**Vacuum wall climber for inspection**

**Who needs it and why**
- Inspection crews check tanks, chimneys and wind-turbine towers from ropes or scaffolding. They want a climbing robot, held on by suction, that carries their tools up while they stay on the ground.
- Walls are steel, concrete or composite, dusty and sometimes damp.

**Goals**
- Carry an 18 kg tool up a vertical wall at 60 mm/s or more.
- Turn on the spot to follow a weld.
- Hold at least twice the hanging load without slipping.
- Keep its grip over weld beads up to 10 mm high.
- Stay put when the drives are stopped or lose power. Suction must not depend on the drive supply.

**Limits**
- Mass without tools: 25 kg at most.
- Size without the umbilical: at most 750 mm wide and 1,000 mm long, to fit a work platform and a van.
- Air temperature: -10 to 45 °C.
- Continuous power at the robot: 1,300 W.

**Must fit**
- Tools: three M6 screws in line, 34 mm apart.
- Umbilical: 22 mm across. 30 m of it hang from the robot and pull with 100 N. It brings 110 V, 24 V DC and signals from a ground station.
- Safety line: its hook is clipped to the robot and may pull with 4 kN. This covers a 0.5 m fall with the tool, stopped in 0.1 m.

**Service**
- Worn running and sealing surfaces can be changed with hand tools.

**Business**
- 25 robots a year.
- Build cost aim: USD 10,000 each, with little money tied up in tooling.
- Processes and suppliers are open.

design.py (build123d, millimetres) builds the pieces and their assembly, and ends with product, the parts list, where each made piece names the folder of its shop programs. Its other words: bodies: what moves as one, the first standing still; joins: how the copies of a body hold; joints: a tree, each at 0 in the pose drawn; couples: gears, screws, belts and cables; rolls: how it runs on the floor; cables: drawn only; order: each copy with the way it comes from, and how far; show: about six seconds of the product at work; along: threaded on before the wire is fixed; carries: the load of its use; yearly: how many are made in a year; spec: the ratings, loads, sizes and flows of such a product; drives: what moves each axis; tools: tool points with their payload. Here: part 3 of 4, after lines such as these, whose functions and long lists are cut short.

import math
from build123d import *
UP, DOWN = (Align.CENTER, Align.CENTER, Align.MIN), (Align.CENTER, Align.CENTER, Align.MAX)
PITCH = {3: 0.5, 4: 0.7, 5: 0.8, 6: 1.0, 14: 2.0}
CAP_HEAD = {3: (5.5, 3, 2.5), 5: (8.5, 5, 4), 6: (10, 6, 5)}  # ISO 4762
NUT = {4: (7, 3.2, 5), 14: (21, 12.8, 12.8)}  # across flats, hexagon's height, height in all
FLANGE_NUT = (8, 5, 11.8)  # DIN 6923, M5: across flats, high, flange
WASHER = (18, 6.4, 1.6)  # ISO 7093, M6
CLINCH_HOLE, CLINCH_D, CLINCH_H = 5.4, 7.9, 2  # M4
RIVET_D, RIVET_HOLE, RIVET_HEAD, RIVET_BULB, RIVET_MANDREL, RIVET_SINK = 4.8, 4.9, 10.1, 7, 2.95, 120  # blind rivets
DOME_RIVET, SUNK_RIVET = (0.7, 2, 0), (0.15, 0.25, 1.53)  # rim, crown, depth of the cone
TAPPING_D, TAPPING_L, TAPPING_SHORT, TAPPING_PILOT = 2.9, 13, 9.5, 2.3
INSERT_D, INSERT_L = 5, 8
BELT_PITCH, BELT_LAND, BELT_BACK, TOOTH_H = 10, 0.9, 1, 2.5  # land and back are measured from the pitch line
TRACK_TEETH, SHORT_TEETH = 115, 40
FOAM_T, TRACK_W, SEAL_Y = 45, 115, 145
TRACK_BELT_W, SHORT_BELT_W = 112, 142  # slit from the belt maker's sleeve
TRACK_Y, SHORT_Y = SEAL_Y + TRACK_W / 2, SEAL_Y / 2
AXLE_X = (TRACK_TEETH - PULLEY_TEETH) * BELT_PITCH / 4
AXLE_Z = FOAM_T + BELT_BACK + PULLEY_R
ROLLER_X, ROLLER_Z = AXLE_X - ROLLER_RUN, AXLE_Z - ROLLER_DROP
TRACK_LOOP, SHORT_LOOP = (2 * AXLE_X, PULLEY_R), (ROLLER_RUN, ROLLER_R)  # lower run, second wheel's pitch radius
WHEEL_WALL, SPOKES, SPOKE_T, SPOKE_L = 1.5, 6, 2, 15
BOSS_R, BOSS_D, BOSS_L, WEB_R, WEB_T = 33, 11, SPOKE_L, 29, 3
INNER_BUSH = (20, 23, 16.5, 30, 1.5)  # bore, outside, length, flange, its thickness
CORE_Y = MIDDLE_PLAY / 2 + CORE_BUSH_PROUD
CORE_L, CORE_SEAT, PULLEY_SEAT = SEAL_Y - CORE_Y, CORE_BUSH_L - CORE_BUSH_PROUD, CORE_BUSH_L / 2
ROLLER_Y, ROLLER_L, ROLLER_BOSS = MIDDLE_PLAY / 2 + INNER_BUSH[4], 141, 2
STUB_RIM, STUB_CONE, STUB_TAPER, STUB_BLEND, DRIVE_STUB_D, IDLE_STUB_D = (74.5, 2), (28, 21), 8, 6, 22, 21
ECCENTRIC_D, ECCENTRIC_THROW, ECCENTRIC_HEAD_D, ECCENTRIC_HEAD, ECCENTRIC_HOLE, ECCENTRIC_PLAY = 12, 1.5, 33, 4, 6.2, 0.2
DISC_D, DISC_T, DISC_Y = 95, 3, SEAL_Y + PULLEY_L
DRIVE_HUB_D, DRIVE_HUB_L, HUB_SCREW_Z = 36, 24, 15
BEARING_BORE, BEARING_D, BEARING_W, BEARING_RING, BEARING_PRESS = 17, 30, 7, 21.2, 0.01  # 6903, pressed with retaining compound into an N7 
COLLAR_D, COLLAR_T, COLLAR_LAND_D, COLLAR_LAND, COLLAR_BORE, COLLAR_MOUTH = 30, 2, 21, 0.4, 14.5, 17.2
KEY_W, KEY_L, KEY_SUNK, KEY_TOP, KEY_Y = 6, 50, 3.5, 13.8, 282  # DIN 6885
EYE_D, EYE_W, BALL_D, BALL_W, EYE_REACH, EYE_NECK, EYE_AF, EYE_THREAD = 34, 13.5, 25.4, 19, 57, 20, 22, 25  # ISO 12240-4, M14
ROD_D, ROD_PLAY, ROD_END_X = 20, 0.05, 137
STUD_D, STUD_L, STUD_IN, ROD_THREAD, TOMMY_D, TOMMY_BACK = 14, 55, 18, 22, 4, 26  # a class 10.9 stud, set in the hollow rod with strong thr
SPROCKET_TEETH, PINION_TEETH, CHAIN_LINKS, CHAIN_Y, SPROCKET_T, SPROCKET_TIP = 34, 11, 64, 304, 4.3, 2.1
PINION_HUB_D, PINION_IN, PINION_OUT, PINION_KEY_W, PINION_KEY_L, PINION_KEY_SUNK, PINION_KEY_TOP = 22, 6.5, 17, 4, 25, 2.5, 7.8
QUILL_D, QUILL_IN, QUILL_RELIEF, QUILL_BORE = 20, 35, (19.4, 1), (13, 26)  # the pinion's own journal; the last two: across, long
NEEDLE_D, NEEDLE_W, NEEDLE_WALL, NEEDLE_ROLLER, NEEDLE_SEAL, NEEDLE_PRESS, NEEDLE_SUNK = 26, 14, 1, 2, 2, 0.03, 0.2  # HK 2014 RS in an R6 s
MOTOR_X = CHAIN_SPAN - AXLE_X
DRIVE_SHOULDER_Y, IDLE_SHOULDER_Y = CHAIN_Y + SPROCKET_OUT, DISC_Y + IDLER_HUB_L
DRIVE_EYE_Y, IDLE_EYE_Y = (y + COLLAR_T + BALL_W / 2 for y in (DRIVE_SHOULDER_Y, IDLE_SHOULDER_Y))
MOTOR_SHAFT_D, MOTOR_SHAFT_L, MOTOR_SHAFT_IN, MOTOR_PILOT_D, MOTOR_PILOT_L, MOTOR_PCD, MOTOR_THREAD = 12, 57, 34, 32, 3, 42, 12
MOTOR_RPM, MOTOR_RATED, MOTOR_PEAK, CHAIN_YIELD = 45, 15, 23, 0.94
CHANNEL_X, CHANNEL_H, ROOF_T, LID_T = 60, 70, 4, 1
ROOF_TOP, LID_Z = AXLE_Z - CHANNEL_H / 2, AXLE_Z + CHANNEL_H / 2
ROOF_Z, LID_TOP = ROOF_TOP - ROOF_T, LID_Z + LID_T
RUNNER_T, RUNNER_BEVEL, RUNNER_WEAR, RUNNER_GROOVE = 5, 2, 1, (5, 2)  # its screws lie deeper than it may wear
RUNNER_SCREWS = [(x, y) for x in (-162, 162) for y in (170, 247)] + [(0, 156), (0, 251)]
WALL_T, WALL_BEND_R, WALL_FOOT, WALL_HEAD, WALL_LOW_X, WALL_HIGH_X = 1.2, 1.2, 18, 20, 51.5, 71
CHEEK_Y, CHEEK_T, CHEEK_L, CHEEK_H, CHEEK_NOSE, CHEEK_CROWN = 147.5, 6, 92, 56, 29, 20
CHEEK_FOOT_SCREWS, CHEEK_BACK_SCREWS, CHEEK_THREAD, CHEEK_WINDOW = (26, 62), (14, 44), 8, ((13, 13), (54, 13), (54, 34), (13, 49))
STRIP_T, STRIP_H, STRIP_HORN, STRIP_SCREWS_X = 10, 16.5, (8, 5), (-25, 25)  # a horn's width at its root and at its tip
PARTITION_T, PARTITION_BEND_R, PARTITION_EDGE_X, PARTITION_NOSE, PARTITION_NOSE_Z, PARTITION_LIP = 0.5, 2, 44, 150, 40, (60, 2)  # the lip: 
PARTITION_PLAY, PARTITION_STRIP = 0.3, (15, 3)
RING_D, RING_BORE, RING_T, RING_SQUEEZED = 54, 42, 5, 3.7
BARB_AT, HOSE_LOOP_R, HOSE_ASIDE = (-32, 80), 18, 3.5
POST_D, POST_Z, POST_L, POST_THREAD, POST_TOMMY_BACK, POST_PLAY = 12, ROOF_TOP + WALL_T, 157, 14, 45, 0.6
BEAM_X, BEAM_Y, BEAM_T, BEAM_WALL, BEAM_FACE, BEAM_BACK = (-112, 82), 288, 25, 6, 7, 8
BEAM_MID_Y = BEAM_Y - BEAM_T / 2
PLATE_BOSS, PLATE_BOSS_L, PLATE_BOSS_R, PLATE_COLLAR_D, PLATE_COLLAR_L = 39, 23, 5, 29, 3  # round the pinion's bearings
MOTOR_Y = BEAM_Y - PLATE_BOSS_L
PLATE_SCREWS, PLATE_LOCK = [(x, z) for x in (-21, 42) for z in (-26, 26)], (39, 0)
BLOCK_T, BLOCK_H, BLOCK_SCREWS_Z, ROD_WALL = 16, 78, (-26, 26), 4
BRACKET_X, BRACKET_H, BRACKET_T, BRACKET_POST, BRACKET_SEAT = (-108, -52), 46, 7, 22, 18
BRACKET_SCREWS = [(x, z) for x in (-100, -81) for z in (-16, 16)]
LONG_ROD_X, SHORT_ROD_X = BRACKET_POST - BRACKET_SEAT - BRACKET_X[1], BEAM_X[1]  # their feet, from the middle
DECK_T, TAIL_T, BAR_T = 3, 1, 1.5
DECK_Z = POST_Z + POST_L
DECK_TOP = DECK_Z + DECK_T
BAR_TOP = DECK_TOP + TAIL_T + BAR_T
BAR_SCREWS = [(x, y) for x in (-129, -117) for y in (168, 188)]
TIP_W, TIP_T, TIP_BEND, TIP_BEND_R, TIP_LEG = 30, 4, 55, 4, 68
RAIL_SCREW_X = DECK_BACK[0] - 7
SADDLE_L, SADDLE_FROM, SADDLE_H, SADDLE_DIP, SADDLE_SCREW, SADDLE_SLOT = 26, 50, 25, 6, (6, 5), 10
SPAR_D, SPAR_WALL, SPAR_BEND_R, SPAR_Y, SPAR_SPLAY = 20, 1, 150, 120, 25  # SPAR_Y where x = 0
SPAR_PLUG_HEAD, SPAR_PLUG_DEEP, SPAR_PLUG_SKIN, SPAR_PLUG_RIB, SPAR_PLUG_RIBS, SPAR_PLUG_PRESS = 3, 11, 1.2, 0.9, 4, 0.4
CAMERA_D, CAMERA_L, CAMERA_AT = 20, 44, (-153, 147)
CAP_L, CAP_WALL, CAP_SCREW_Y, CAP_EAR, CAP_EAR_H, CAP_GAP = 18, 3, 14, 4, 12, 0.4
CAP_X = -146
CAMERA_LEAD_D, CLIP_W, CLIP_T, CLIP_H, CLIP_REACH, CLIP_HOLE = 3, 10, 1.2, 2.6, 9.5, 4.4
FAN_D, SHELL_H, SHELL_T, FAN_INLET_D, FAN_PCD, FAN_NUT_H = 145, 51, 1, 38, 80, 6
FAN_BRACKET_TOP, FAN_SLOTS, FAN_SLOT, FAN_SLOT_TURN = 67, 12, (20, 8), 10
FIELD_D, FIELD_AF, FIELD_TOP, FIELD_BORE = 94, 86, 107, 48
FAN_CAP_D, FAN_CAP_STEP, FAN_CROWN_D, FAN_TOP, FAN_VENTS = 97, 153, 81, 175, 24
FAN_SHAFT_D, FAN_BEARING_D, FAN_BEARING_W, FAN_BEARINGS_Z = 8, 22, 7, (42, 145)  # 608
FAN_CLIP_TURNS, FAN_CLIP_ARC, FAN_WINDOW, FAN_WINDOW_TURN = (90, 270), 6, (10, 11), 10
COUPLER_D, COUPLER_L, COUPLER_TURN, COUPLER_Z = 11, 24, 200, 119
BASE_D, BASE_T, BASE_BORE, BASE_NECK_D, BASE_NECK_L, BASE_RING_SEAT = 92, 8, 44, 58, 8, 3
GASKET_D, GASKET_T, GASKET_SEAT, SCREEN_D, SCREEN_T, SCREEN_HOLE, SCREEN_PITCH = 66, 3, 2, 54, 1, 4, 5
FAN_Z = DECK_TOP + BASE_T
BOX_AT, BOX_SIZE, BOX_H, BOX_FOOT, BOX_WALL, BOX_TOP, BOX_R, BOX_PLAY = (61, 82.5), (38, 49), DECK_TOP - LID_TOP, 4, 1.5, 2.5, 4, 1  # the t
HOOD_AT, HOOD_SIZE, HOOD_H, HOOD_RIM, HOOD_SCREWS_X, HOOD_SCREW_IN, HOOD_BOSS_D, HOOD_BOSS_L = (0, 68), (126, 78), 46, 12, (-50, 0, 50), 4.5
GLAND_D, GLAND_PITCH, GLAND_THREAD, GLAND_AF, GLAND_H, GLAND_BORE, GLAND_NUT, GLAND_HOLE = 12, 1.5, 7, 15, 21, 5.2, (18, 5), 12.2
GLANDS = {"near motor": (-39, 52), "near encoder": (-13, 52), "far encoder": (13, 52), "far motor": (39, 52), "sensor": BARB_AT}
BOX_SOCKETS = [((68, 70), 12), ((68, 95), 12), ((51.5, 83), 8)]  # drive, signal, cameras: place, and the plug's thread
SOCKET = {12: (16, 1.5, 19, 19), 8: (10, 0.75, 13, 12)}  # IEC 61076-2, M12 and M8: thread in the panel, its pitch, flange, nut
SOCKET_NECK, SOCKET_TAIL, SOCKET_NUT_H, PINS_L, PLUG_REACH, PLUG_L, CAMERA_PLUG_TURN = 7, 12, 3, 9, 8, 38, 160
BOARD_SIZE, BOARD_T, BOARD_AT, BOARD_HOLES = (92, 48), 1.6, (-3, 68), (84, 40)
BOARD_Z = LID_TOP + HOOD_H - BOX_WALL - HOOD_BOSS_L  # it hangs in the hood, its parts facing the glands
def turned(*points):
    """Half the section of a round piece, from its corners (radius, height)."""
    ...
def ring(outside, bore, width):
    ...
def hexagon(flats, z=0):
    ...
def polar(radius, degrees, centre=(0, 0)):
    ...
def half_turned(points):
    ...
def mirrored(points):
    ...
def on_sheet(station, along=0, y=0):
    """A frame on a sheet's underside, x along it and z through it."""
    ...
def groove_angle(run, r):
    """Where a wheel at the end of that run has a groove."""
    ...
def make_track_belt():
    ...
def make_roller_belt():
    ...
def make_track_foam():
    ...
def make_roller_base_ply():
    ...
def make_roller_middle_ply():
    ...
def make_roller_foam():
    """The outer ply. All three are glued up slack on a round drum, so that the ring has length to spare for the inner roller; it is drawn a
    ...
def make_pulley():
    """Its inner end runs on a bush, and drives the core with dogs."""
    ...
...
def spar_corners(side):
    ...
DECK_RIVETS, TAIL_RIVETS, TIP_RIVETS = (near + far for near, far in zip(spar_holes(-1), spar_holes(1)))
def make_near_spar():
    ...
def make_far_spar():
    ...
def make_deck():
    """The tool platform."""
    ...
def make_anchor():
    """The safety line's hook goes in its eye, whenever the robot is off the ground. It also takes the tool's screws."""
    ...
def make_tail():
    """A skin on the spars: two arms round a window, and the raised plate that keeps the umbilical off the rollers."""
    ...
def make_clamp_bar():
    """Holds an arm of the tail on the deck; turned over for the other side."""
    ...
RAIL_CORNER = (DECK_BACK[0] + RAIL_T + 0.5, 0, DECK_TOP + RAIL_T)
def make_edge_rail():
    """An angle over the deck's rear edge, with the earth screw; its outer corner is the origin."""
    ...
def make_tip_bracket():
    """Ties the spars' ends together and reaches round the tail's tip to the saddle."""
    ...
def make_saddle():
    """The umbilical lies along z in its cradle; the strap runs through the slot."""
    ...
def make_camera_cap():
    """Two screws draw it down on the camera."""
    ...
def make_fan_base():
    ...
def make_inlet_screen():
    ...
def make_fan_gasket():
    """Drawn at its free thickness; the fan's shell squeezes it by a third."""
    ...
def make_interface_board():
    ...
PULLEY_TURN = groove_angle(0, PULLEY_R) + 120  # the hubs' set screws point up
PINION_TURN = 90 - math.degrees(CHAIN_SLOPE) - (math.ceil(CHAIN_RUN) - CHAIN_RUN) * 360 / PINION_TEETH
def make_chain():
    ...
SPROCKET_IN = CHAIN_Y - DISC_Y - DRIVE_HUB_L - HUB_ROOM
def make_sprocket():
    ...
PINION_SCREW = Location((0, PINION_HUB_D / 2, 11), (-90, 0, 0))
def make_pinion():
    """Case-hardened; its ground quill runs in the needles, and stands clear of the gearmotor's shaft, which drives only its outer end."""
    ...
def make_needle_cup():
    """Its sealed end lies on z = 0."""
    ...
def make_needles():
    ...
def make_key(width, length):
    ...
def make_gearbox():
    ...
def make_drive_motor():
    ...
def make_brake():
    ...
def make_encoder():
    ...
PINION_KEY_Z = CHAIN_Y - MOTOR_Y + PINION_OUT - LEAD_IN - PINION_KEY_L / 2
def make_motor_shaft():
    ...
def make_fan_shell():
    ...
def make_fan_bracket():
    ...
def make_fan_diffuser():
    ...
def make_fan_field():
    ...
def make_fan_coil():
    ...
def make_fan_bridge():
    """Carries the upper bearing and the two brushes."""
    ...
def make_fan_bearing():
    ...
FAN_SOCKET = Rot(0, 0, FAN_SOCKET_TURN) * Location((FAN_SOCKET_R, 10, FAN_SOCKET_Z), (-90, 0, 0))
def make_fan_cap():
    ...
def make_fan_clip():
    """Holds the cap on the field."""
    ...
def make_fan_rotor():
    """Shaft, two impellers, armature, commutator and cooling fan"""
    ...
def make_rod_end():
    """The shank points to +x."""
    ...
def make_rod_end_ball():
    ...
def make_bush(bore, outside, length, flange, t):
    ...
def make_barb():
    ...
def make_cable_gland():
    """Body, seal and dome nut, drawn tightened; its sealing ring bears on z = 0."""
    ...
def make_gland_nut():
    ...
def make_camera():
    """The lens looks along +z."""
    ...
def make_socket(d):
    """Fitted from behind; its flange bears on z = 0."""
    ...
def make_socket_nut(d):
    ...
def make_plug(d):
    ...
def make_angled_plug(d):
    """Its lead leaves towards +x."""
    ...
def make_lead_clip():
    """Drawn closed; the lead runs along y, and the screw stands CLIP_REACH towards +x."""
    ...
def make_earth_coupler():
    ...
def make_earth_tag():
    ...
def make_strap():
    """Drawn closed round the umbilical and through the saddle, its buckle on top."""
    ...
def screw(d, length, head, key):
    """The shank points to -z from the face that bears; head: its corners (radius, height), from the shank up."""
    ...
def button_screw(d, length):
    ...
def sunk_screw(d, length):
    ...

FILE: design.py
def cap_screw(d, length):
    across, high, key = CAP_HEAD[d]
    return screw(d, length, [(d / 2, 0), (across / 2, 0), (across / 2, 0.9 * high), (0.45 * across, high)], key)


def set_screw(d, length):
    return screw(d, length, [(d / 2, 0)], d / 2)


def pan_screw(d, length):
    return screw(d, length, [(d / 2, 0), (2.75, 0), (2.75, 1.1), (1.7, 2.4)], 2)


def nut(d):
    flats, high, whole = NUT[d]
    with BuildPart() as part:
        extrude(hexagon(flats), amount=high)
        Cylinder(0.47 * flats, whole, align=UP)
        Hole(d / 2)
    return part.part


def make_earth_nut():
    """Its serrated flange bites through the deck's paint."""
    flats, high, flange = FLANGE_NUT
    with BuildPart() as part:
        extrude(hexagon(flats), amount=high)
        revolve(turned((0, 0), (flange / 2, 0), (flange / 2, 1), (0.45 * flats, 2), (0, 2)))
        Hole(5 / 2)
    return part.part


def rivet_grip(sheet):
    """That sheet, a spar's wall, and the wall's curve across the blind end."""
    return sheet + SPAR_WALL + 0.5


def make_rivet(sheet, rim, crown, sink):
    """Drawn set; the sheet's face is z = 0."""
    r, head, bore, back = RIVET_D / 2, RIVET_HEAD / 2, RIVET_MANDREL / 2, -rivet_grip(sheet)
    with BuildPart() as part:
        with BuildSketch(Plane.XZ):
            with BuildLine():
                Polyline((head, rim), (head, 0), (r, -sink), (r, back))
                Spline((r, back), (RIVET_BULB / 2, back - 0.4 * RIVET_D), (0.54 * RIVET_D, back - RIVET_D), tangents=((1, 0), (-0.2, -1)))
                Polyline((0.54 * RIVET_D, back - RIVET_D), (bore, back - RIVET_D), (bore, crown))
                ThreePointArc((bore, crown), (0.32 * RIVET_HEAD, rim + 0.72 * (crown - rim)), (head, rim))
            make_face()
        revolve(axis=Axis.Z)
    return part.part


def make_mandrel(sheet, crown):
    tail = -rivet_grip(sheet) - RIVET_D
    with BuildPart() as part:
        with Locations((0, 0, tail)):
            Cylinder(RIVET_MANDREL / 2, 0.3 * crown - tail, align=UP)
            Cylinder(0.46 * RIVET_D, 0.4 * RIVET_D, align=DOWN)
        fillet(part.edges().group_by(Axis.Z)[0], 0.25 * RIVET_D)
    return part.part


def make_spar_plug():
    """Keeps the rain out; the tube's end lies on z = 0. Its thin ribs are drawn free, and bend back in the bore."""
    bore = SPAR_D / 2 - SPAR_WALL
    with BuildPart() as part:
        Cylinder(SPAR_D / 2, SPAR_PLUG_HEAD, align=UP)
        fillet(part.edges().group_by(Axis.Z)[-1], SPAR_PLUG_SKIN)
        Cylinder(bore - SPAR_PLUG_SKIN, SPAR_PLUG_DEEP, align=DOWN)
        with Locations(*[(0, 0, -SPAR_PLUG_DEEP * (k + 1) / (SPAR_PLUG_RIBS + 0.6)) for k in range(SPAR_PLUG_RIBS)]):
            Cylinder(bore + SPAR_PLUG_PRESS / 2, SPAR_PLUG_RIB, align=UP)
        Cylinder(bore - 2 * SPAR_PLUG_SKIN, SPAR_PLUG_DEEP, align=DOWN, mode=Mode.SUBTRACT)
    return part.part


def make_rod_stud():
    with BuildPart() as part:
        Cylinder(STUD_D / 2, STUD_L, align=DOWN)
        chamfer(part.edges().group_by(Axis.Z)[0], 0.6)
    return part.part


def make_wall_nut():
    with BuildPart() as part:
        revolve(turned((4 / 2, -0.9), (CLINCH_HOLE / 2, -0.9), (CLINCH_HOLE / 2, 0), (CLINCH_D / 2, 0), (CLINCH_D / 2, CLINCH_H), (4 / 2, CLINCH_H)))
    return part.part


def make_insert():
    with BuildPart() as part:
        Cylinder(INSERT_D / 2, INSERT_L, align=DOWN)
        Hole(4 / 2)
    return part.part


# Places

SIDES = (Location(), Rot(0, 0, 180))
OVER = Rot(180, 0, 0)


def both(*places):
    """The places on the near side, then on the far side."""
    return [side * place for side in SIDES for place in places]


def outward(x, y, z=AXLE_Z, turn=0):
    """A frame y from the middle on the near side, its z pointing out."""
    return Location((x, -y, z), (90, 0, 0)) * Rot(0, 0, turn)


def drums(y):
    """The keyed drum at the near side's nose, the idling one at its tail, then the far side's keyed one at the tail and idling one at the nose."""
    return both(outward(-AXLE_X, y, turn=PULLEY_TURN), outward(AXLE_X, y, turn=groove_angle(*TRACK_LOOP)))


def rollers(y):
    turn = groove_angle(*SHORT_LOOP)
    return both(outward(-ROLLER_X, y, ROLLER_Z, turn), outward(ROLLER_X, y, ROLLER_Z, 180 - turn))


def axle_ends(out):
    return both(outward(-AXLE_X, DRIVE_EYE_Y + out), outward(AXLE_X, IDLE_EYE_Y + out, turn=180))


def inner_ends(y, z=ROLLER_Z):
    return both(outward(-ROLLER_X, y, z), outward(ROLLER_X, y, z))


def riveted(holes, sheet):
    return [TAIL * hole * Pos(0, 0, sheet) for hole in holes]


def above(points, z):
    return [Pos(x, y, z) for x, y in points]


def below(points, z):
    return [Pos(x, y, z) * OVER for x, y in points]


AXLES = drums(0)[::2]
MOTORS = both(outward(MOTOR_X, MOTOR_Y))
MOTOR_SHAFTS = [place * Rot(0, 0, PINION_TURN) for place in MOTORS]
PINIONS = [place * Pos(0, 0, CHAIN_Y - MOTOR_Y) for place in MOTOR_SHAFTS]
PLATES = [place * Pos(0, 0, -PLATE_BACK) for place in MOTORS]
NEEDLES = [plate * place for plate in PLATES for place in (Pos(0, 0, PLATE_BACK + PILOT_SEAT + NEEDLE_SUNK) * OVER, Pos(0, 0, PLATE_COLLAR_L - NEEDLE_SUNK))]
HALF_ROLLERS = both(outward(-AXLE_X, SHORT_Y), outward(AXLE_X, SHORT_Y) * Rot(0, 180, 0))
TRACKS = both(outward(-AXLE_X, TRACK_Y))
BLOCKS = both(Location(Plane((SHORT_ROD_X + BLOCK_T, -IDLE_EYE_Y, AXLE_Z), (0, 0, 1), (1, 0, 0))))
BRACKETS = both(outward(0, BEAM_Y))
PARTITION_STRIP_Z = ROOF_Z - PARTITION_T - PARTITION_STRIP[1]
FAN = Pos(0, 0, FAN_Z)
TAIL = Pos(0, 0, DECK_TOP)
TIP = TAIL * on_sheet(TAIL_TIP)
SPAR_ENDS = [TAIL * Location(Plane(end, z_dir=end - bend)) for nose, knee, elbow, tip in map(spar_corners, (-1, 1)) for end, bend in ((nose, knee), (tip, elbow))]
SADDLE = TIP * on_sheet(TIP_ROOT, SADDLE_FROM) * Pos(0, 0, TIP_T)
SOCKETS = above([at for at, _ in BOX_SOCKETS], DECK_TOP - BOX_TOP)
PLUGS = [socket * Location((0, 0, SOCKET_NECK + PINS_L - PLUG_REACH), turn) for socket, turn in zip(SOCKETS, (-8, -12, CAMERA_PLUG_TURN))]
FAN_PLUG = FAN * FAN_SOCKET * Pos(0, 0, PINS_L - PLUG_REACH)
LEAD_R = FAN_CAP_D / 2 + 7
COUPLER = FAN * Rot(0, 0, COUPLER_TURN) * Location((LEAD_R + 2, 0, COUPLER_Z), (-90, 0, 0))
EARTH_TAG = Location((RAIL_SCREW_X, 0, RAIL_CORNER[2]), 15)
ON_KEY = Location(Plane((0, 0, 0), (0, 0, 1), (1, 0, 0)))

if __name__ == "__main__":
    pulley, core, inner_roller = make_pulley(), make_roller_core(), make_inner_roller()
    assembly = Compound(children=[
        Pos(0, 0, ROOF_Z) * make_roof(),  # Roof-1
        *(both(Pos(CHANNEL_X, 0, ROOF_TOP)) * make_cross_wall()),  # Cross wall
        *(both(*above(LOW_NUTS, ROOF_TOP + WALL_T), *below(HIGH_NUTS, LID_Z - WALL_T)) * make_wall_nut()),  # Wall nut
        *(both(outward(CHANNEL_X, CHEEK_Y, ROOF_TOP), outward(CHANNEL_X, -CHEEK_Y - CHEEK_T, ROOF_TOP)) * make_cheek()),  # Cheek
        *(both(*[Location((CHANNEL_X - WALL_T, y, ROOF_TOP + z), (0, -90, 0)) for y in (-CHEEK_MID_Y, CHEEK_MID_Y) for z in CHEEK_BACK_SCREWS]) * button_screw(3, 8)),  # Cheek screw
        *(below(ROOF_SCREWS, ROOF_Z) * sunk_screw(4, 10)),  # Roof screw
        *(below(CHEEK_FEET, ROOF_Z) * sunk_screw(3, 10)),  # Cheek foot screw
        *(both(Pos(PARTITION_EDGE_X, 0, ROOF_Z)) * make_partition()),  # Partition
        *(both(Pos(WALL_LOW_X, 0, PARTITION_STRIP_Z)) * make_partition_strip()),  # Partition strip
        *(below(ROOF_CLEAR, PARTITION_STRIP_Z) * button_screw(4, 12)),  # Partition screw
        *(both(Pos(0, 0, ROOF_Z - RUNNER_T) * OVER) * make_runner()),  # Runner
        *(below(half_turned(RUNNER_SCREWS), ROOF_Z - RUNNER_T + RUNNER_WEAR) * sunk_screw(4, 8)),  # Runner screw
        *(both(outward(0, SEAL_Y - STRIP_T / 2, ROOF_Z)) * make_seal_strip()),  # Seal strip
        *(below(STRIP_SCREWS, ROOF_Z - STRIP_H) * button_screw(4, 20)),  # Strip screw
        *(both(outward(0, BEAM_Y) * OVER) * make_side_beam()),  # Side beam
        Pos(0, 0, ROOF_Z) * make_riser(),  # Riser-1
        Pos(*BARB_AT, ROOF_TOP) * make_barb(),  # Barb-1
        *(above(POSTS, POST_Z) * make_post()),  # Post
        *(below(POSTS, PARTITION_STRIP_Z) * button_screw(6, 20)),  # Post foot screw
        *(both(Pos(0, 0, LID_Z)) * make_lid()),  # Lid
        *(both(*above(LID_SCREWS, LID_TOP)) * button_screw(4, 8)),  # Lid screw
        Pos(0, 0, LID_Z) * make_hatch(),  # Hatch-1
        Pos(0, 0, LID_Z) * make_box_floor(),  # Box floor-1
        *(below(GLANDS.values(), LID_Z) * make_cable_gland()),  # Cable gland
        *(above(GLANDS.values(), LID_TOP) * make_gland_nut()),  # Gland nut
        Pos(0, 0, LID_TOP) * make_box_gasket(),  # Box gasket-1
        Pos(0, 0, LID_TOP) * make_connector_box(),  # Connector box-1
        *(below(HOOD_SCREWS, LID_Z) * pan_screw(TAPPING_D, TAPPING_SHORT)),  # Box screw
        Pos(*BOARD_AT, BOARD_Z) * OVER * make_interface_board(),  # Interface board-1
        *(below(BOARD_SCREWS, BOARD_Z - BOARD_T) * pan_screw(TAPPING_D, TAPPING_SHORT)),  # Board screw
        *(above(mirrored(HATCH_SCREWS), LID_TOP) * button_screw(4, 6)),  # Hatch screw
        SOCKETS[0] * make_socket(12),  # Drive socket-1
        SOCKETS[1] * make_socket(12),  # Signal socket-1
        SOCKETS[2] * make_socket(8),  # Camera socket-1
        *([socket * Pos(0, 0, BOX_TOP) for socket in SOCKETS[:2]] * make_socket_nut(12)),  # Socket nut
        SOCKETS[2] * Pos(0, 0, BOX_TOP) * make_socket_nut(8),  # Camera socket nut-1

        *(MOTORS * make_gearbox()),  # Gearbox
        *(MOTORS * make_drive_motor()),  # Drive motor
        *(MOTORS * make_brake()),  # Brake
        *(MOTORS * make_encoder()),  # Encoder
        *(MOTOR_SHAFTS * make_motor_shaft()),  # Motor shaft
        *(PLATES * make_motor_plate()),  # Motor plate
        *(NEEDLES * make_needle_cup()),  # Needle cup
        *(NEEDLES * make_needles()),  # Needles
        *([plate * Pos(at) for plate in PLATES for at in MOTOR_SCREWS] * sunk_screw(5, 40)),  # Motor screw
        *([plate * Pos(at) for plate in PLATES for at in PLATE_SCREWS] * button_screw(5, 14)),  # Plate screw
        *([plate * Pos(PLATE_LOCK) for plate in PLATES] * cap_screw(5, 14)),  # Plate lock screw
        *([shaft * Pos(MOTOR_SHAFT_D / 2 - PINION_KEY_SUNK, 0, PINION_KEY_Z) * ON_KEY for shaft in MOTOR_SHAFTS] * make_key(PINION_KEY_W, PINION_KEY_L)),  # Pinion key
        *(PINIONS * make_pinion()),  # Pinion
        *([pinion * PINION_SCREW for pinion in PINIONS] * set_screw(4, 5)),  # Pinion screw
        *(both(outward(-AXLE_X, CHAIN_Y)) * make_chain()),  # Chain

        *(AXLES * make_main_axle()),  # Main axle
        *(AXLES * make_drive_stub()),  # Drive stub
        *([axle * OVER for axle in AXLES] * make_idle_stub()),  # Idle stub
        *([axle * Pos(DRIVE_STUB_D / 2 - KEY_SUNK, 0, KEY_Y) * ON_KEY for axle in AXLES] * make_key(KEY_W, KEY_L)),  # Axle key
        *(drums(CORE_Y) * core),  # Roller core
        *([place * OVER for pair in zip(drums(CORE_Y + CORE_SEAT), drums(SEAL_Y + PULLEY_SEAT)) for place in pair] * make_core_bush()),  # Core bush
        *(drums(SEAL_Y) * pulley),  # Pulley
        *([drum * Pos(polar(BOSS_R, 360 * k / SPOKES)) for drum in drums(DISC_Y) for k in range(SPOKES)] * make_insert()),  # Insert
        *(drums(DISC_Y)[::2] * make_drive_disc()),  # Drive disc
        *(drums(DISC_Y)[1::2] * make_idler_disc()),  # Idler disc
        *([drum * Pos(polar(BOSS_R, 360 * k / SPOKES)) for drum in drums(DISC_Y + DISC_T) for k in range(SPOKES)] * sunk_screw(4, 12)),  # Disc screw
        *(drums(IDLE_SHOULDER_Y - BEARING_W)[1::2] * ring(BEARING_D, BEARING_RING + 0.2, BEARING_W)),  # Bearing outer ring
        *(drums(IDLE_SHOULDER_Y - BEARING_W)[1::2] * ring(BEARING_RING, BEARING_BORE, BEARING_W)),  # Bearing inner ring
        *(drums(CHAIN_Y)[::2] * make_sprocket()),  # Sprocket
        *([axle * Pos(DRIVE_STUB_D / 2 - KEY_SUNK + KEY_W + 5, 0, y) * ON_KEY for axle in AXLES for y in (DISC_Y + HUB_SCREW_Z, CHAIN_Y - SPROCKET_IN / 2)] * set_screw(5, 5)),  # Hub screw
        *(axle_ends(-BALL_W / 2 - COLLAR_T) * make_axle_collar()),  # Axle collar
        *(axle_ends(0) * make_rod_end()),  # Rod end
        *(axle_ends(0) * make_rod_end_ball()),  # Rod end ball
        *(axle_ends(BALL_W / 2) * ring(*WASHER)),  # Axle washer
        *(axle_ends(BALL_W / 2 + WASHER[2]) * button_screw(6, 16)),  # Axle screw
        *([end * Location((AXLE_X - ROD_END_X - STUD_L + STUD_IN, 0, 0), (0, -90, 0)) for end in axle_ends(0)] * make_rod_stud()),  # Rod stud
        *([end * Location((EYE_REACH, 0, 0), (0, 90, 0)) * Rot(0, 0, 90) for end in axle_ends(0)] * nut(14)),  # Lock nut
        *(both(Location((-LONG_ROD_X, -DRIVE_EYE_Y, AXLE_Z), (0, -90, 0))) * make_long_rod()),  # Long rod
        *([block * Pos(0, 0, -BLOCK_T) for block in BLOCKS] * make_short_rod()),  # Short rod
        *(BRACKETS * make_rod_bracket()),  # Rod bracket
        *([bracket * Pos(x, z, BRACKET_T) for bracket in BRACKETS for x, z in BRACKET_SCREWS] * sunk_screw(5, 14)),  # Bracket screw
        *(BLOCKS * make_end_block()),  # End block
        *([block * Pos(z, BEAM_MID_Y - IDLE_EYE_Y) for block in BLOCKS for z in BLOCK_SCREWS_Z] * sunk_screw(5, 25)),  # Block screw
        *(both(outward(BRACKET_SCREW_X, BEAM_Y + BRACKET_TOP - ROD_PLAY / 2), outward(SHORT_ROD_X + BLOCK_T / 2, IDLE_EYE_Y + BLOCK_Y[1] - ROD_PLAY / 2)) * set_screw(4, ROD_WALL)),  # Rod screw

        *(inner_ends(0)[::2] * make_inner_axle()),  # Inner axle
        *(inner_ends(INNER_Y) * make_axle_bung()),  # Axle bung
        *(inner_ends(CHEEK_Y + CHEEK_T, ROLLER_Z + ECCENTRIC_THROW) * make_eccentric()),  # Eccentric
        *(inner_ends(CHEEK_Y + CHEEK_T + ECCENTRIC_HEAD) * cap_screw(6, 20)),  # Inner axle bolt
        *(rollers(ROLLER_Y) * inner_roller),  # Inner roller
        *([place for inner, outer in zip(rollers(ROLLER_Y), rollers(ROLLER_Y + ROLLER_L + ROLLER_BOSS)) for place in (inner * OVER, outer)] * make_bush(*INNER_BUSH)),  # Roller bush
        *(HALF_ROLLERS * make_roller_belt()),  # Roller belt
        *(HALF_ROLLERS * make_roller_base_ply()),  # Roller base ply
        *(HALF_ROLLERS * make_roller_middle_ply()),  # Roller middle ply
        *(HALF_ROLLERS * make_roller_foam()),  # Roller foam
        *(TRACKS * make_track_belt()),  # Track belt
        *(TRACKS * make_track_foam()),  # Track foam

        Pos(0, 0, DECK_Z) * make_deck(),  # Deck-1
        *(above(POSTS, DECK_TOP) * button_screw(6, 12)),  # Post screw

        Location((0, 0, DECK_Z), (90, 0, 0)) * make_anchor(),  # Anchor-1
        *(above(ANCHOR_SCREWS, DECK_TOP) * sunk_screw(4, 12)),  # Anchor screw
        TAIL * make_near_spar(),  # Near spar-1
        TAIL * make_far_spar(),  # Far spar-1
        *(SPAR_ENDS * make_spar_plug()),  # Spar plug
        *(riveted(DECK_RIVETS, DECK_T) * make_rivet(DECK_T, *SUNK_RIVET)),  # Deck rivet
        *(riveted(DECK_RIVETS, DECK_T) * make_mandrel(DECK_T, SUNK_RIVET[1])),  # Deck rivet mandrel
        TAIL * make_tail(),  # Tail-1
        *(riveted(TAIL_RIVETS, TAIL_T) * make_rivet(TAIL_T, *DOME_RIVET)),  # Tail rivet
        *(riveted(TAIL_RIVETS, TAIL_T) * make_mandrel(TAIL_T, DOME_RIVET[1])),  # Tail rivet mandrel
        *([Pos(0, 0, BAR_TOP) * OVER, Pos(0, 0, BAR_TOP - BAR_T)] * make_clamp_bar()),  # Clamp bar
        *(above(mirrored(BAR_SCREWS), BAR_TOP) * button_screw(4, 16)),  # Bar screw
        *(below(mirrored(BAR_SCREWS) + RAIL_SCREWS, DECK_Z) * nut(4)),  # Deck nut
        *([Location((x, y, BAR_TOP + CAMERA_D / 2), (0, -90, 0)) for x, y in mirrored([CAMERA_AT])] * make_camera()),  # Camera
        *(above(mirrored([(CAP_X, CAMERA_AT[1])]), BAR_TOP) * make_camera_cap()),  # Camera cap
        *(above(mirrored(CAP_SCREWS), BAR_TOP + CAP_EAR_H) * cap_screw(3, 20)),  # Cap screw
        Pos(RAIL_CORNER) * make_edge_rail(),  # Edge rail-1
        *(above([(x - CLIP_REACH, y) for x, y in RAIL_SCREWS], RAIL_CORNER[2]) * make_lead_clip()),  # Lead clip
        *(above(RAIL_SCREWS, RAIL_CORNER[2] + CLIP_H) * button_screw(4, 16)),  # Rail screw
        EARTH_TAG * make_earth_tag(),  # Earth tag-1
        Pos(RAIL_SCREW_X, 0, RAIL_CORNER[2] + 1) * button_screw(5, 12),  # Earth screw-1
        Pos(RAIL_SCREW_X, 0, DECK_Z) * OVER * make_earth_nut(),  # Earth nut-1
        TIP * make_tip_bracket(),  # Tip bracket-1
        *(riveted(TIP_RIVETS, TIP_T) * make_rivet(TIP_T, *DOME_RIVET)),  # Tip rivet
        *(riveted(TIP_RIVETS, TIP_T) * make_mandrel(TIP_T, DOME_RIVET[1])),  # Tip rivet mandrel
        SADDLE * make_saddle(),  # Saddle-1
        SADDLE * Pos(0, 0, SADDLE_L / 2) * make_strap(),  # Strap-1
        *([SADDLE * Pos(SADDLE_SCREW[1], way * SADDLE_SCREW[0], -TIP_T) * OVER for way in (-1, 1)] * pan_screw(TAPPING_D, TAPPING_L)),  # Tapping screw
        PLUGS[0] * make_angled_plug(12),  # Drive plug-1
        PLUGS[1] * make_angled_plug(12),  # Signal plug-1
        PLUGS[2] * make_angled_plug(8),  # Camera plug-1

        Pos(0, 0, DECK_TOP) * make_fan_base(),  # Fan base-1
        Pos(0, 0, DECK_TOP + BASE_RING_SEAT - RING_T) * make_riser_ring(),  # Riser ring-1
        Pos(0, 0, FAN_Z - GASKET_SEAT - SCREEN_T) * make_inlet_screen(),  # Inlet screen-1
        Pos(0, 0, FAN_Z - GASKET_T) * make_fan_gasket(),  # Fan gasket-1
        *(below(FAN_SCREWS, DECK_Z) * button_screw(5, 16)),  # Fan screw
        FAN * make_fan_shell(),  # Fan shell-1
        FAN * make_fan_bracket(),  # Fan bracket-1
        FAN * make_fan_diffuser(),  # Fan diffuser-1
        FAN * make_fan_field(),  # Fan field-1
        *([FAN * Pos(0, 0, z) for z in (FAN_BRACKET_TOP - 6, FIELD_TOP + 6)] * make_fan_coil()),  # Fan coil
        FAN * make_fan_bridge(),  # Fan bridge-1
        *([FAN * Pos(0, 0, z) for z in FAN_BEARINGS_Z] * make_fan_bearing()),  # Fan bearing
        FAN * make_fan_cap(),  # Fan cap-1
        *([FAN * Rot(0, 0, turn - FAN_CLIP_ARC / 2) for turn in FAN_CLIP_TURNS] * make_fan_clip()),  # Fan clip
        FAN * make_fan_rotor(),  # Fan rotor-1
        FAN_PLUG * make_plug(12),  # Fan plug-1
        COUPLER * make_earth_coupler(),  # Earth coupler-1
    ])


# The product

ALUMINIUM, SHEET, HIGH_STRENGTH = "aluminium 6061-T6", "aluminium 5052-H32", "aluminium 7075-T6"
SLATE, BLACK, PALE, FOAM_GREY, DARK_PLASTIC = "#565c73 paint", "#26272a paint", "#a3a697 paint", "#3f403c plastic", "#17181a plastic"
GEARMOTOR = f"planetary gear motor 52 mm, 24 V, 5.2 A, 100:1, {MOTOR_RPM} rpm, {MOTOR_RATED} N m, IP65, with spring brake, encoder and 130 C thermal switch"
VACUUM_MOTOR = "two-stage bypass vacuum motor 145 mm, 110 V, 1000 W, 20000 rpm, with thermal cut-out"
NEEDLE_BEARING = f"drawn cup needle bearing HK2014 RS, {QUILL_D} x {NEEDLE_D} x {NEEDLE_W}, sealed at one end"
GLAND = f"cable gland M{GLAND_D} x {GLAND_PITCH} with lock nut, for 3 to 6.5 mm, polyamide, IP68"
ROD_END = "female rod end M14, right-hand, bore 14, aluminium body, lined"
CHAIN_RATIO = SPROCKET_TEETH / PINION_TEETH
ROLLER_PLIES = ("Roller base ply", "Roller middle ply", "Roller foam")  # from the belt outward


def made(name, material, finish, **more):
    return {name: {"folder": name.lower().replace(" ", "_"), "material": material, "finish": finish, **more}}


def bought(name, article, material=None, finish=None, grams=None, **more):
    return {name: {key: value for key, value in {"bought": article, "material": material, "finish": finish, "grams": grams, **more}.items() if value is not None}}


def thread(d, start, end, male=False, pitch=None):
    return {"male": male, "d": d, "pitch": pitch or PITCH[d], "from": list(start), "to": list(end)}


def copies(name, *numbers):
    return [f"{name}-{n}" for n in numbers]


def batch(name, size, *numbers):
    """The copies of a piece that comes in sets of that size."""
    return [f"{name}-{size * (n - 1) + k + 1}" for n in numbers for k in range(size)]


def drum(n):
    return [*copies("Roller core", n), *batch("Core bush", 2, n), *copies("Pulley", n), *batch("Insert", SPOKES, n), *batch("Disc screw", SPOKES, n)]


def hinge(name, place):
    return {"name": name, "type": "hinge", "on": "frame", "moves": name, "at": list(place.position), "axis": [0, 1, 0]}


def put(names, way=None, travel=None, **more):
    return {"put": names, **({"from": list(way), "travel": travel} if way else {}), **more}


def cable(d, finish, *points):
    return {"d": d, "finish": finish, "through": [["frame", *map(list, point)] if isinstance(point, list) else ["frame", list(point)] for point in points]}


def socket_threads(d):
    return [thread(SOCKET[d][0], (0, 0, 0), (0, 0, SOCKET_NECK), True, SOCKET[d][1]), thread(d, (0, 0, SOCKET_NECK), (0, 0, SOCKET_NECK + PINS_L), True, 1)]


CONNECTORS = [("Drive", 12, "T, 4 poles, 63 V, 12 A", 16), ("Signal", 12, "A, 17 poles, 30 V, 1.5 A", 16), ("Camera", 8, "A, 8 poles, 30 V, 1.5 A", 6), ("Fan", 12, "S, 2 poles and earth, 630 V, 12 A", 16)]
RIVETS = [("Deck rivet", "blind rivet 4.8 x 10, countersunk, aluminium, grip 4 to 6", "aluminium AlMg3.5", 0.58),
          ("Tail rivet", "steel blind rivet 4.8 x 8, dome, zinc steel, grip 2 to 4", "mild steel", 1.5), ("Tip rivet", "steel blind rivet 4.8 x 10, dome, zinc steel, grip 4 to 6", "mild steel", 1.7)]
PIECES = [
    made("Roof", ALUMINIUM, BLACK), made("Cross wall", SHEET, BLACK), made("Cheek", ALUMINIUM, BLACK), made("Partition", "stainless spring steel 301", BLACK, flexible=True), made("Partition strip", ALUMINIUM, "aluminium"),
    made("Runner", "HDPE", DARK_PLASTIC), made("Seal strip", "acetal (POM)", DARK_PLASTIC), made("Side beam", ALUMINIUM, "#36383b paint"), made("Lid", SHEET, BLACK), made("Hatch", SHEET, BLACK),
    made("Riser", "PVC", "dark grey plastic"), made("Riser ring", "foam", DARK_PLASTIC), made("Post", HIGH_STRENGTH, "aluminium"), made("Motor plate", ALUMINIUM, "aluminium"),
    *(made(name, "alloy steel 42CrMo4", "zinc steel") for name in ("Drive stub", "Idle stub")), made("Pinion", "case-hardening steel 16MnCr5", "zinc steel"),
    *(made(name, HIGH_STRENGTH, "aluminium") for name in ("Axle bung", "Eccentric")), made("Core bush", "acetal (POM)", "dark grey plastic"),
    made("Main axle", ALUMINIUM, "aluminium"), made("Inner axle", ALUMINIUM, "aluminium"), made("Axle collar", "stainless steel 304", "stainless steel"),
    made("Pulley", "PA12", DARK_PLASTIC), made("Roller core", "PA12", DARK_PLASTIC), made("Inner roller", "PA12", DARK_PLASTIC),
    made("Drive disc", ALUMINIUM, "aluminium"), made("Idler disc", ALUMINIUM, "aluminium"), made("Rod bracket", ALUMINIUM, BLACK), made("End block", ALUMINIUM, BLACK),
    made("Long rod", HIGH_STRENGTH, BLACK), made("Short rod", HIGH_STRENGTH, BLACK), made("Anchor", HIGH_STRENGTH, SLATE), made("Near spar", ALUMINIUM, SLATE), made("Far spar", ALUMINIUM, SLATE),
    *(made(name, "foam", FOAM_GREY) for name in ("Track foam", *ROLLER_PLIES)),
    made("Deck", HIGH_STRENGTH, SLATE), made("Tail", HIGH_STRENGTH, SLATE), made("Clamp bar", ALUMINIUM, SLATE), made("Edge rail", "aluminium 6063-T6", "aluminium"), made("Tip bracket", SHEET, "aluminium"),
    made("Saddle", "PA12", DARK_PLASTIC), made("Camera cap", "PA12", DARK_PLASTIC), made("Connector box", "PA12", DARK_PLASTIC), made("Box floor", SHEET, BLACK), made("Box gasket", "foam", DARK_PLASTIC),
    made("Fan base", ALUMINIUM, "aluminium"), made("Inlet screen", "stainless steel 304", "stainless steel"), made("Fan gasket", "foam", DARK_PLASTIC), made("Interface board", "FR4", "green plastic"),

    bought("Gearbox", GEARMOTOR, "steel", "zinc steel", 640, threads=[thread(5, (x, y, 0), (x, y, -MOTOR_THREAD)) for x, y in MOTOR_SCREWS]),
    bought("Drive motor", GEARMOTOR, "steel", BLACK, 650), bought("Brake", GEARMOTOR, "steel", "zinc steel", 150), bought("Encoder", GEARMOTOR, "ABS", DARK_PLASTIC, 25),
    bought("Motor shaft", GEARMOTOR, "steel", "steel", 79),
    bought("Fan shell", VACUUM_MOTOR, "steel", "#8f927c paint", 330, threads=[thread(5, (x, y, 0), (x, y, FAN_NUT_H)) for x, y in FAN_SCREWS]),
    bought("Fan bracket", VACUUM_MOTOR, "bakelite", DARK_PLASTIC, 170), bought("Fan diffuser", VACUUM_MOTOR, "aluminium", "#d8d8cc paint", 50), bought("Fan field", VACUUM_MOTOR, "steel", "#5a5b5e paint", 520),
    bought("Fan coil", VACUUM_MOTOR, "copper", "copper", 70), bought("Fan bridge", VACUUM_MOTOR, "aluminium", "aluminium", 60), bought("Fan bearing", VACUUM_MOTOR, "bearing steel", "steel", 12),
    bought("Fan cap", VACUUM_MOTOR, "PP", DARK_PLASTIC, 70, threads=[thread(12, FAN_SOCKET.position, (FAN_SOCKET * Pos(0, 0, PINS_L)).position, True, 1)]),
    bought("Fan clip", VACUUM_MOTOR, "spring steel", "zinc steel", 2), bought("Fan rotor", VACUUM_MOTOR, "steel", "aluminium", 520),
    bought("Track belt", f"timing belt T10, {TRACK_BELT_W} wide, endless, {TRACK_TEETH * BELT_PITCH} long, aramid cords, K6 guide", "rubber", "black rubber", 485),
    bought("Roller belt", f"timing belt T10, {SHORT_BELT_W} wide, endless, {SHORT_TEETH * BELT_PITCH} long, aramid cords, low K6 guide", "rubber", "black rubber", 210),
    bought("Chain", f"roller chain 06C-1, {CHAIN_LINKS} links, with joining link", "steel", PALE, 201),
    bought("Sprocket", f"sprocket 06C-1, {SPROCKET_TEETH} teeth, bore {DRIVE_STUB_D} with keyway", "aluminium", PALE, 120, threads=[thread(5, (DRIVE_HUB_D / 2, 0, -SPROCKET_IN / 2), (KEY_TOP, 0, -SPROCKET_IN / 2))]),
    bought("Needle cup", NEEDLE_BEARING, "steel", "steel", 10), bought("Needles", NEEDLE_BEARING, "bearing steel", "steel", 6),
    bought("Rod end", ROD_END, "aluminium", BLACK, 42, threads=[thread(14, (EYE_REACH, 0, 0), (EYE_REACH - EYE_THREAD, 0, 0))]), bought("Rod end ball", ROD_END, "bearing steel", "chrome", 38),
    bought("Bearing outer ring", "BEARING 6903"), bought("Bearing inner ring", "BEARING 6903"),
    bought("Roller bush", "flanged plain bush {} x {} x {}, flange {}, plastic".format(*INNER_BUSH), "acetal (POM)", "dark grey plastic", 3),
    bought("Axle washer", "large or penny washer ISO7093 M6, 18 x 1.6, zinc steel", "mild steel", "zinc steel", 2.8), bought("Rod stud", f"ROD M{STUD_D}x{STUD_L}", "steel, class 10.9", "blackened steel"),
    *(bought(name, article, material, SLATE, grams, set=True) for name, article, material, grams in RIVETS),  # set wet in jointing compound, and painted over
    *(bought(f"{name} mandrel", article, "mild steel", SLATE, 0.6) for name, article, *_ in RIVETS),
    bought("Spar plug", f"tube end plug or cap, plug for tube dia. {SPAR_D} x 1-2", "polyethylene", DARK_PLASTIC, 1.5, flexible=True),
    bought("Earth nut", "serrated flange nut M5, class 8, zinc plated, DIN 6923", "steel, class 8", "zinc steel", 1.8, threads=[thread(5, (0, 0, 0), (0, 0, FLANGE_NUT[1]))]),
    bought("Axle key", f"parallel key DIN 6885 A 6 x 6 x {KEY_L}", "steel C45", "steel", 14), bought("Pinion key", f"parallel key DIN 6885 A 4 x 4 x {PINION_KEY_L}", "steel C45", "steel", 3),
    bought("Barb", "barbed nipple M5, for the 3 mm bore hose that the sensor takes", "brass", "brass", 3.4, threads=[thread(5, (0, 0, -0.8), (0, 0, -4.5), True)]),
    bought("Cable gland", GLAND, "PA6", DARK_PLASTIC, 3.9, threads=[thread(GLAND_D, (0, 0, 0), (0, 0, -GLAND_THREAD), True, GLAND_PITCH)]),
    bought("Gland nut", GLAND, "PA6", DARK_PLASTIC, 1, threads=[thread(GLAND_D, (0, 0, 0), (0, 0, GLAND_NUT[1]), pitch=GLAND_PITCH)]),
    bought("Camera", "bullet camera 20 mm, 5 V, 0.5 W, sealed", "aluminium", BLACK, 28), bought("Lead clip", "nylon P-clip 3 mm, 10 wide, M4, black", "PA6", DARK_PLASTIC, 0.5, flexible=True),
    *(bought(f"{name} socket", f"circular connector M{d} {coding}, male, panel, rear mount, IP67", "brass", "nickel", grams, threads=socket_threads(d)) for name, d, coding, grams in CONNECTORS[:3]),
    *(bought(f"{name} plug", f"circular cable connector M{d} {coding}, female", "PA6", DARK_PLASTIC, grams, threads=[thread(d, (0, 0, 0), (0, 0, PLUG_REACH), pitch=1)]) for name, d, coding, grams in CONNECTORS),
    *(bought(name, f"lock nut M{SOCKET[d][0]} x {SOCKET[d][1]} for a panel socket", "brass", "nickel", grams, threads=[thread(SOCKET[d][0], (0, 0, 0), (0, 0, SOCKET_NUT_H), pitch=SOCKET[d][1])])
      for name, d, grams in (("Socket nut", 12, 3), ("Camera socket nut", 8, 1))),
    bought("Earth coupler", "insulated bullet connector, 2.5 mm2, both halves", "PA6", "#2f8a5a plastic", 3),
    bought("Earth tag", "ring terminal M5, 2.5 mm2", "copper", "tin", 1.5), bought("Strap", "rubber tension strap with buckle, 20 wide", "rubber", DARK_PLASTIC, 14),
    bought("Lock nut", "ISO4032 M14", finish="#9a8f55 paint"), bought("Deck nut", "ISO10511 M4"), bought("Wall nut", "CLINCH M4"),
    bought("Insert", "INSERT M4x8"), bought("Tapping screw", "TAPPING 2.9x13"), bought("Board screw", "TAPPING 2.9x9.5"), bought("Box screw", "TAPPING 2.9x9.5"),
    bought("Disc screw", "ISO10642 M4x12", finish="zinc steel"), bought("Cap screw", "ISO4762 M3x20", finish="blackened steel"), bought("Plate lock screw", "ISO4762 M5x14", finish="blackened steel"),
    bought("Anchor screw", "ISO10642 M4x12", finish=SLATE), bought("Inner axle bolt", "ISO4762 M6x20", finish="blackened steel"),
    *(bought(name, f"ISO4026 {size}") for name, size in (("Pinion screw", "M4x5"), ("Rod screw", "M4x4"), ("Hub screw", "M5x5"))),
    *(bought(name, f"ISO7380 {size}", finish=finish) for name, size, finish in (
        ("Cheek screw", "M3x8", None), ("Partition screw", "M4x12", None), ("Strip screw", "M4x20", None), ("Lid screw", "M4x8", "blackened steel"), ("Hatch screw", "M4x6", None),
        ("Post foot screw", "M6x20", None), ("Plate screw", "M5x14", "blackened steel"),
        ("Post screw", "M6x12", SLATE), ("Bar screw", "M4x16", "stainless steel"), ("Rail screw", "M4x16", "stainless steel"), ("Axle screw", "M6x16", "zinc steel"),
        ("Earth screw", "M5x12", "stainless steel"), ("Fan screw", "M5x16", None))),
    *(bought(name, f"ISO10642 {size}", finish="blackened steel") for name, size in (
        ("Roof screw", "M4x10"), ("Cheek foot screw", "M3x10"), ("Runner screw", "M4x8"), ("Motor screw", "M5x40"), ("Bracket screw", "M5x14"), ("Block screw", "M5x25"))),
]

# At its working vacuum of 15 kPa it holds the wall with about 2100 N. A climb with payload and umbilical asks about 31 N m of each track, at 73 mm/s; a turn on the spot up to 58.
SIDE_NAMES, AXLE_ENDS = ("near", "far"), {1: (1, 4), 2: (2, 3)}
ROLLER_NAMES = ("near front roller", "near rear roller", "far rear roller", "far front roller")
BODIES = {"frame": ["Roof-1"]}  # belts, foam and chains run round with their wheels, but are listed with the frame
JOINS = [["Riser-1", "Roof-1", "glue"], ["Riser ring-1", "Fan base-1", "glue"], ["Strap-1", "Saddle-1", "tie"]]  # the strap is buckled round saddle and umbilical
JOINTS, COUPLES, DRIVES = [], [], []
for n, side in enumerate(SIDE_NAMES, 1):
    track, idler, motor = f"{side} track", f"{side} idler", f"{side} motor"
    BODIES[track] = [*(f"{name}-{n}" for name in ("Main axle", "Drive stub", "Idle stub", "Axle key", "Drive disc", "Sprocket")), *drum(2 * n - 1), *batch("Hub screw", 2, n), f"Bearing inner ring-{3 - n}",
                     *(copy for name in ("Axle collar", "Rod end ball", "Axle washer", "Axle screw") for copy in copies(name, *AXLE_ENDS[n]))]
    BODIES[idler] = [f"Idler disc-{n}", f"Bearing outer ring-{n}", *drum(2 * n)]
    BODIES[motor] = [f"{name}-{n}" for name in ("Motor shaft", "Pinion", "Pinion key", "Pinion screw")]
    JOINTS += [hinge(track, AXLES[n - 1]), hinge(idler, drums(SEAL_Y)[2 * n - 1]), hinge(motor, MOTORS[n - 1])]  # the idler turns on the other side's axle
    COUPLES += [{"follows": motor, "drive": track, "between": [f"Pinion-{n}", f"Sprocket-{n}"], "belt": f"Chain-{n}", "ratio": CHAIN_RATIO},
                {"follows": idler, "drive": track, "between": copies("Pulley", 2 * n, 2 * n - 1), "belt": f"Track belt-{n}"}]
    JOINS += [[f"Track foam-{n}", f"Track belt-{n}", "glue"], [f"Bearing outer ring-{n}", f"Idler disc-{n}", "press"], *([cup, f"Motor plate-{n}", "press"] for cup in batch("Needle cup", 2, n))]
    JOINS += [[f"{name} stub-{n}", f"Main axle-{n}", "press"] for name in ("Drive", "Idle")] + [[bung, f"Inner axle-{n}", "press"] for bung in copies("Axle bung", *AXLE_ENDS[n])]
    DRIVES += [{"joint": track, "by": [f"Gearbox-{n}", f"Motor shaft-{n}"], "rated": round(MOTOR_RATED * CHAIN_RATIO * CHAIN_YIELD), "peak": round(MOTOR_PEAK * CHAIN_RATIO * CHAIN_YIELD),
                "speed": round(6 * MOTOR_RPM / CHAIN_RATIO), "brake": True}]
for n, name in enumerate(ROLLER_NAMES, 1):
    BODIES[name] = [f"Inner roller-{n}", *batch("Roller bush", 2, n)]
    JOINTS += [hinge(name, rollers(SHORT_Y)[n - 1])]
    COUPLES += [{"follows": name, "drive": f"{name.split()[0]} {'track' if n % 2 else 'idler'}", "between": [f"Inner roller-{n}", f"Roller core-{n}"], "belt": f"Roller belt-{n}"}]
    JOINS += [[f"{ply}-{n}", f"{under}-{n}", "glue"] for ply, under in zip(ROLLER_PLIES, ("Roller belt", *ROLLER_PLIES))]
    JOINS += [[f"Core bush-{2 * n - 1}", f"Roller core-{n}", "press"], [f"Core bush-{2 * n}", f"Pulley-{n}", "press"]]
    JOINS += [[copy, f"{host}-{n}", "press"] for piece, size, host in (("Roller bush", 2, "Inner roller"), ("Insert", SPOKES, "Pulley"))
              for copy in batch(piece, size, n)]  # the knurled inserts are melted in
NUTS_A_WALL = len(LOW_NUTS + HIGH_NUTS)
JOINS += [[copy, f"Cross wall-{n}", "press"] for n in (1, 2) for copy in batch("Wall nut", NUTS_A_WALL, n)]
JOINS += [[copy, f"{side.title()} spar-1", "press"] for n, side in enumerate(SIDE_NAMES, 1) for copy in batch("Spar plug", 2, n)]
BODIES["fan"] = ["Fan rotor-1"]
JOINTS += [{"name": "fan", "type": "hinge", "on": "frame", "moves": "fan", "at": [0, 0, FAN_Z], "axis": [0, 0, 1]}]
DRIVES += [{"joint": "fan", "by": ["Fan field-1", "Fan rotor-1"], "rated": 0.3, "peak": 0.6, "speed": 6 * 20000}]  # it turns one way only

ABOVE, BELOW, BEHIND, AHEAD = (0, 0, 1), (0, 0, -1), (1, 0, 0), (-1, 0, 0)
PULLEY_INWARD = 100  # where a pulley is put into the slack belt
OUTSIDE, END = {1: (0, -1, 0), 2: (0, 1, 0)}, {1: BEHIND, 2: AHEAD}  # by side, and by cross wall


def toward(place, way=ABOVE):
    return tuple(round(v, 4) for v in (place * Pos(way)).position - place.position)


def back(way):
    return tuple(-v for v in way)


def every(name, count):
    return batch(name, count, 1)


def rivets(name, *numbers):
    return copies(name, *numbers) + copies(f"{name} mandrel", *numbers)


def group(name, steps, way, travel):
    return [{"group": name, "steps": steps}, put([f"@{name}"], way, travel)]


# A track's guide can't pass over the pulleys' teeth. So both pulleys are laid in the slack belt on the bench, pulled apart, and slid on the axles with it while the rods are off; it comes off the same way.
# The rods are then fitted and turned out to tension it, the eccentrics set from the sides, and last the motor plates; all are drawn as set
ORDER = [put(["Roof-1"])]
for n in (1, 2):
    nuts, low = batch("Wall nut", NUTS_A_WALL, n), len(LOW_NUTS)
    ORDER += group(f"wall {n}", [put(copies("Cross wall", n)), put(nuts[:low], ABOVE, 80), put(nuts[low:], BELOW, 80), put(batch("Cheek", 2, n), END[n], 30),
                                 put(batch("Cheek screw", 4, n), back(END[n]), 35)], ABOVE, 20)
ORDER += [put(every("Side beam", 2), ABOVE, 80), put(every("Roof screw", len(ROOF_SCREWS)) + every("Cheek foot screw", len(CHEEK_FEET)), BELOW, 20), *(put(copies("Partition", n), END[n], 140) for n in (1, 2)),
          put(every("Partition strip", 2), BELOW, 20), put(every("Partition screw", len(ROOF_CLEAR)), BELOW, 30), put(every("Post", 4), ABOVE, 80), put(every("Post foot screw", 4), BELOW, 40),
          put(every("Runner", 2), BELOW, 20), put(every("Runner screw", 2 * len(RUNNER_SCREWS)), BELOW, 20),
          put(every("Seal strip", 2), BELOW, 100), put(every("Strip screw", len(STRIP_SCREWS)), BELOW, 30), put(["Barb-1"], ABOVE, 170), put(["Riser-1"], ABOVE, 170)]
for n in (1, 2):
    out, pinion = OUTSIDE[n], PINIONS[n - 1]
    bearings = [put([f"Needle cup-{k}", f"Needles-{k}"], out, 40) for k in (2 * n - 1, 2 * n)]
    ORDER += group(f"gearmotor {n}", [put([f"{name}-{n}" for name in ("Gearbox", "Drive motor", "Brake", "Encoder", "Motor shaft")]), put(copies("Pinion key", n), toward(pinion * ON_KEY), 60),
                                      *group(f"motor plate {n}", [put(copies("Motor plate", n)), *bearings], out, 60), put(batch("Motor screw", 4, n), out, 70),
                                      put(copies("Pinion", n), out, 60), put(copies("Pinion screw", n), toward(pinion * PINION_SCREW), 60)], out, 230)
    ORDER += [put(batch("Plate screw", 4, n) + copies("Plate lock screw", n), out, 40)]
    ORDER += [put(copies("Lid", n), ABOVE, 100), put(batch("Lid screw", len(LID_SCREWS), n), ABOVE, 110)]
SOCKET_DROP, SOCKET_WAY_Y = BOX_H - BOX_TOP - HOOD_H + BOX_WALL + SOCKET_NECK + PINS_L + 1, 72  # the sockets go in through the hood, across between the board's bosses, and up the tower
ORDER += group("box", [put(["Connector box-1"]),
                       *(put([f"{name} socket-1"], path=[[0, 0, -SOCKET_DROP], [0, SOCKET_WAY_Y - y, 0], [-x, 0, 0], [0, 0, -HOOD_H]]) for (name, *_), ((x, y), _) in zip(CONNECTORS, BOX_SOCKETS)),
                       put([*every("Socket nut", 2), "Camera socket nut-1"], ABOVE, 20), put(["Interface board-1"], BELOW, 50), put(every("Board screw", 4), BELOW, 50), put(["Box gasket-1"], BELOW, 10),
                       *group("box floor", [put(["Box floor-1"]), put(every("Cable gland", len(GLANDS)), BELOW, 20), put(every("Gland nut", len(GLANDS)), ABOVE, 20)], BELOW, 20),
                       put(every("Box screw", len(HOOD_SCREWS)), BELOW, 40)], ABOVE, 130)
ORDER += [put(["Hatch-1"], ABOVE, 110), put(every("Hatch screw", 2 * len(HATCH_SCREWS)), ABOVE, 110)]


def half_roller(n):
    """The belt is held round on a drum while its plies are wound on, and comes off it when their glue has cured."""
    out = OUTSIDE[(n + 1) // 2]
    return group(f"half roller {n}", [
        put(copies("Roller belt", n)), *(put(copies(ply, n), out, 150) for ply in ROLLER_PLIES),
        *group(f"core {n}", [put(copies("Roller core", n)), put([f"Core bush-{2 * n - 1}"], back(out), 20)], out, 150),
        *group(f"inner roller {n}", [put(copies("Inner roller", n)), put([f"Roller bush-{2 * n - 1}"], back(out), 20), put([f"Roller bush-{2 * n}"], out, 20)], out, 160)], out, 160)


def plugged_spar(n):
    plugs = [put(copies("Spar plug", k), toward(SPAR_ENDS[k - 1]), 20) for k in (2 * n - 1, 2 * n)]
    return group(f"spar {n}", [put([f"{SIDE_NAMES[n - 1].title()} spar-1"]), *plugs], BELOW, 300)


for n in (1, 2):
    bungs = [put(copies("Axle bung", k), OUTSIDE[(k + 1) // 2], 20) for k in AXLE_ENDS[n]]
    ORDER += group(f"pair of half rollers {n}", [put(copies("Inner axle", n)), *bungs, *(step for k in AXLE_ENDS[n] for step in half_roller(k))], back(END[n]), 130)
ORDER += [put(batch(name, 2, n), OUTSIDE[n], 190) for name in ("Eccentric", "Inner axle bolt") for n in (1, 2)]
for n in (1, 2):
    ORDER += group(f"axle {n}", [put(copies("Main axle", n)), put(copies("Drive stub", n), OUTSIDE[n], 40), put(copies("Idle stub", n), back(OUTSIDE[n]), 40),
                                 put(copies("Axle key", n), toward(AXLES[n - 1] * ON_KEY), 10)], OUTSIDE[n], 640)
for n in (1, 2):
    out = OUTSIDE[n]
    pulleys = [step for k in (2 * n - 1, 2 * n) for step in (
        {"group": f"pulley {k}", "steps": [put(copies("Pulley", k)), put(batch("Insert", SPOKES, k), out, 15), put(copies("Core bush", 2 * k), back(out), 20)]},
        put([f"@pulley {k}"], path=[[PULLEY_INWARD * (1 if k in (1, 4) else -1), 0, 0], [0, 130 * out[1], 0]]))]
    ORDER += group(f"track {n}", [put(copies("Track belt", n)), put(copies("Track foam", n), out, 120), *pulleys], out, 200)  # all foam is wrapped on its belt in contact adhesive
for n in (1, 2):
    out, ends, parts = OUTSIDE[n], (2 * n - 1, 2 * n), ("Rod end", "Rod end ball")
    ORDER += [put(copies("Drive disc", n), out, 80), *group(f"idler {n}", [put(copies("Idler disc", n)), put([f"Bearing outer ring-{n}", f"Bearing inner ring-{n}"], out, 15)], out, 80),
              put(batch("Disc screw", SPOKES, *ends), out, 80), put(copies("Sprocket", n), out, 50), put(batch("Hub screw", 2, n), toward(AXLES[n - 1] * ON_KEY), 150), put(copies("Axle collar", *ends), out, 70)]
    for k, rod_name, foot in zip(ends, ("Long rod", "Short rod"), ("Rod bracket", "End block")):
        way = BEHIND if k in (1, 4) else AHEAD
        ORDER += group(f"rod {k}", [put(copies(rod_name, n)), put(copies("Rod stud", k), back(way), 25), put(copies("Lock nut", k), back(way), 45), put([f"{name}-{k}" for name in parts], back(way), 30),
                                    put(copies(foot, n), way, 60), put(copies("Rod screw", k), out, 15)], out, 70)
    ORDER += [put(batch("Bracket screw", 4, n), out, 60), put(batch("Block screw", 2, n), END[n], 250), put(copies("Axle washer", *ends), out, 50),
              put(copies("Axle screw", *ends), out, 70), put(copies("Chain", n), in_place="threaded")]
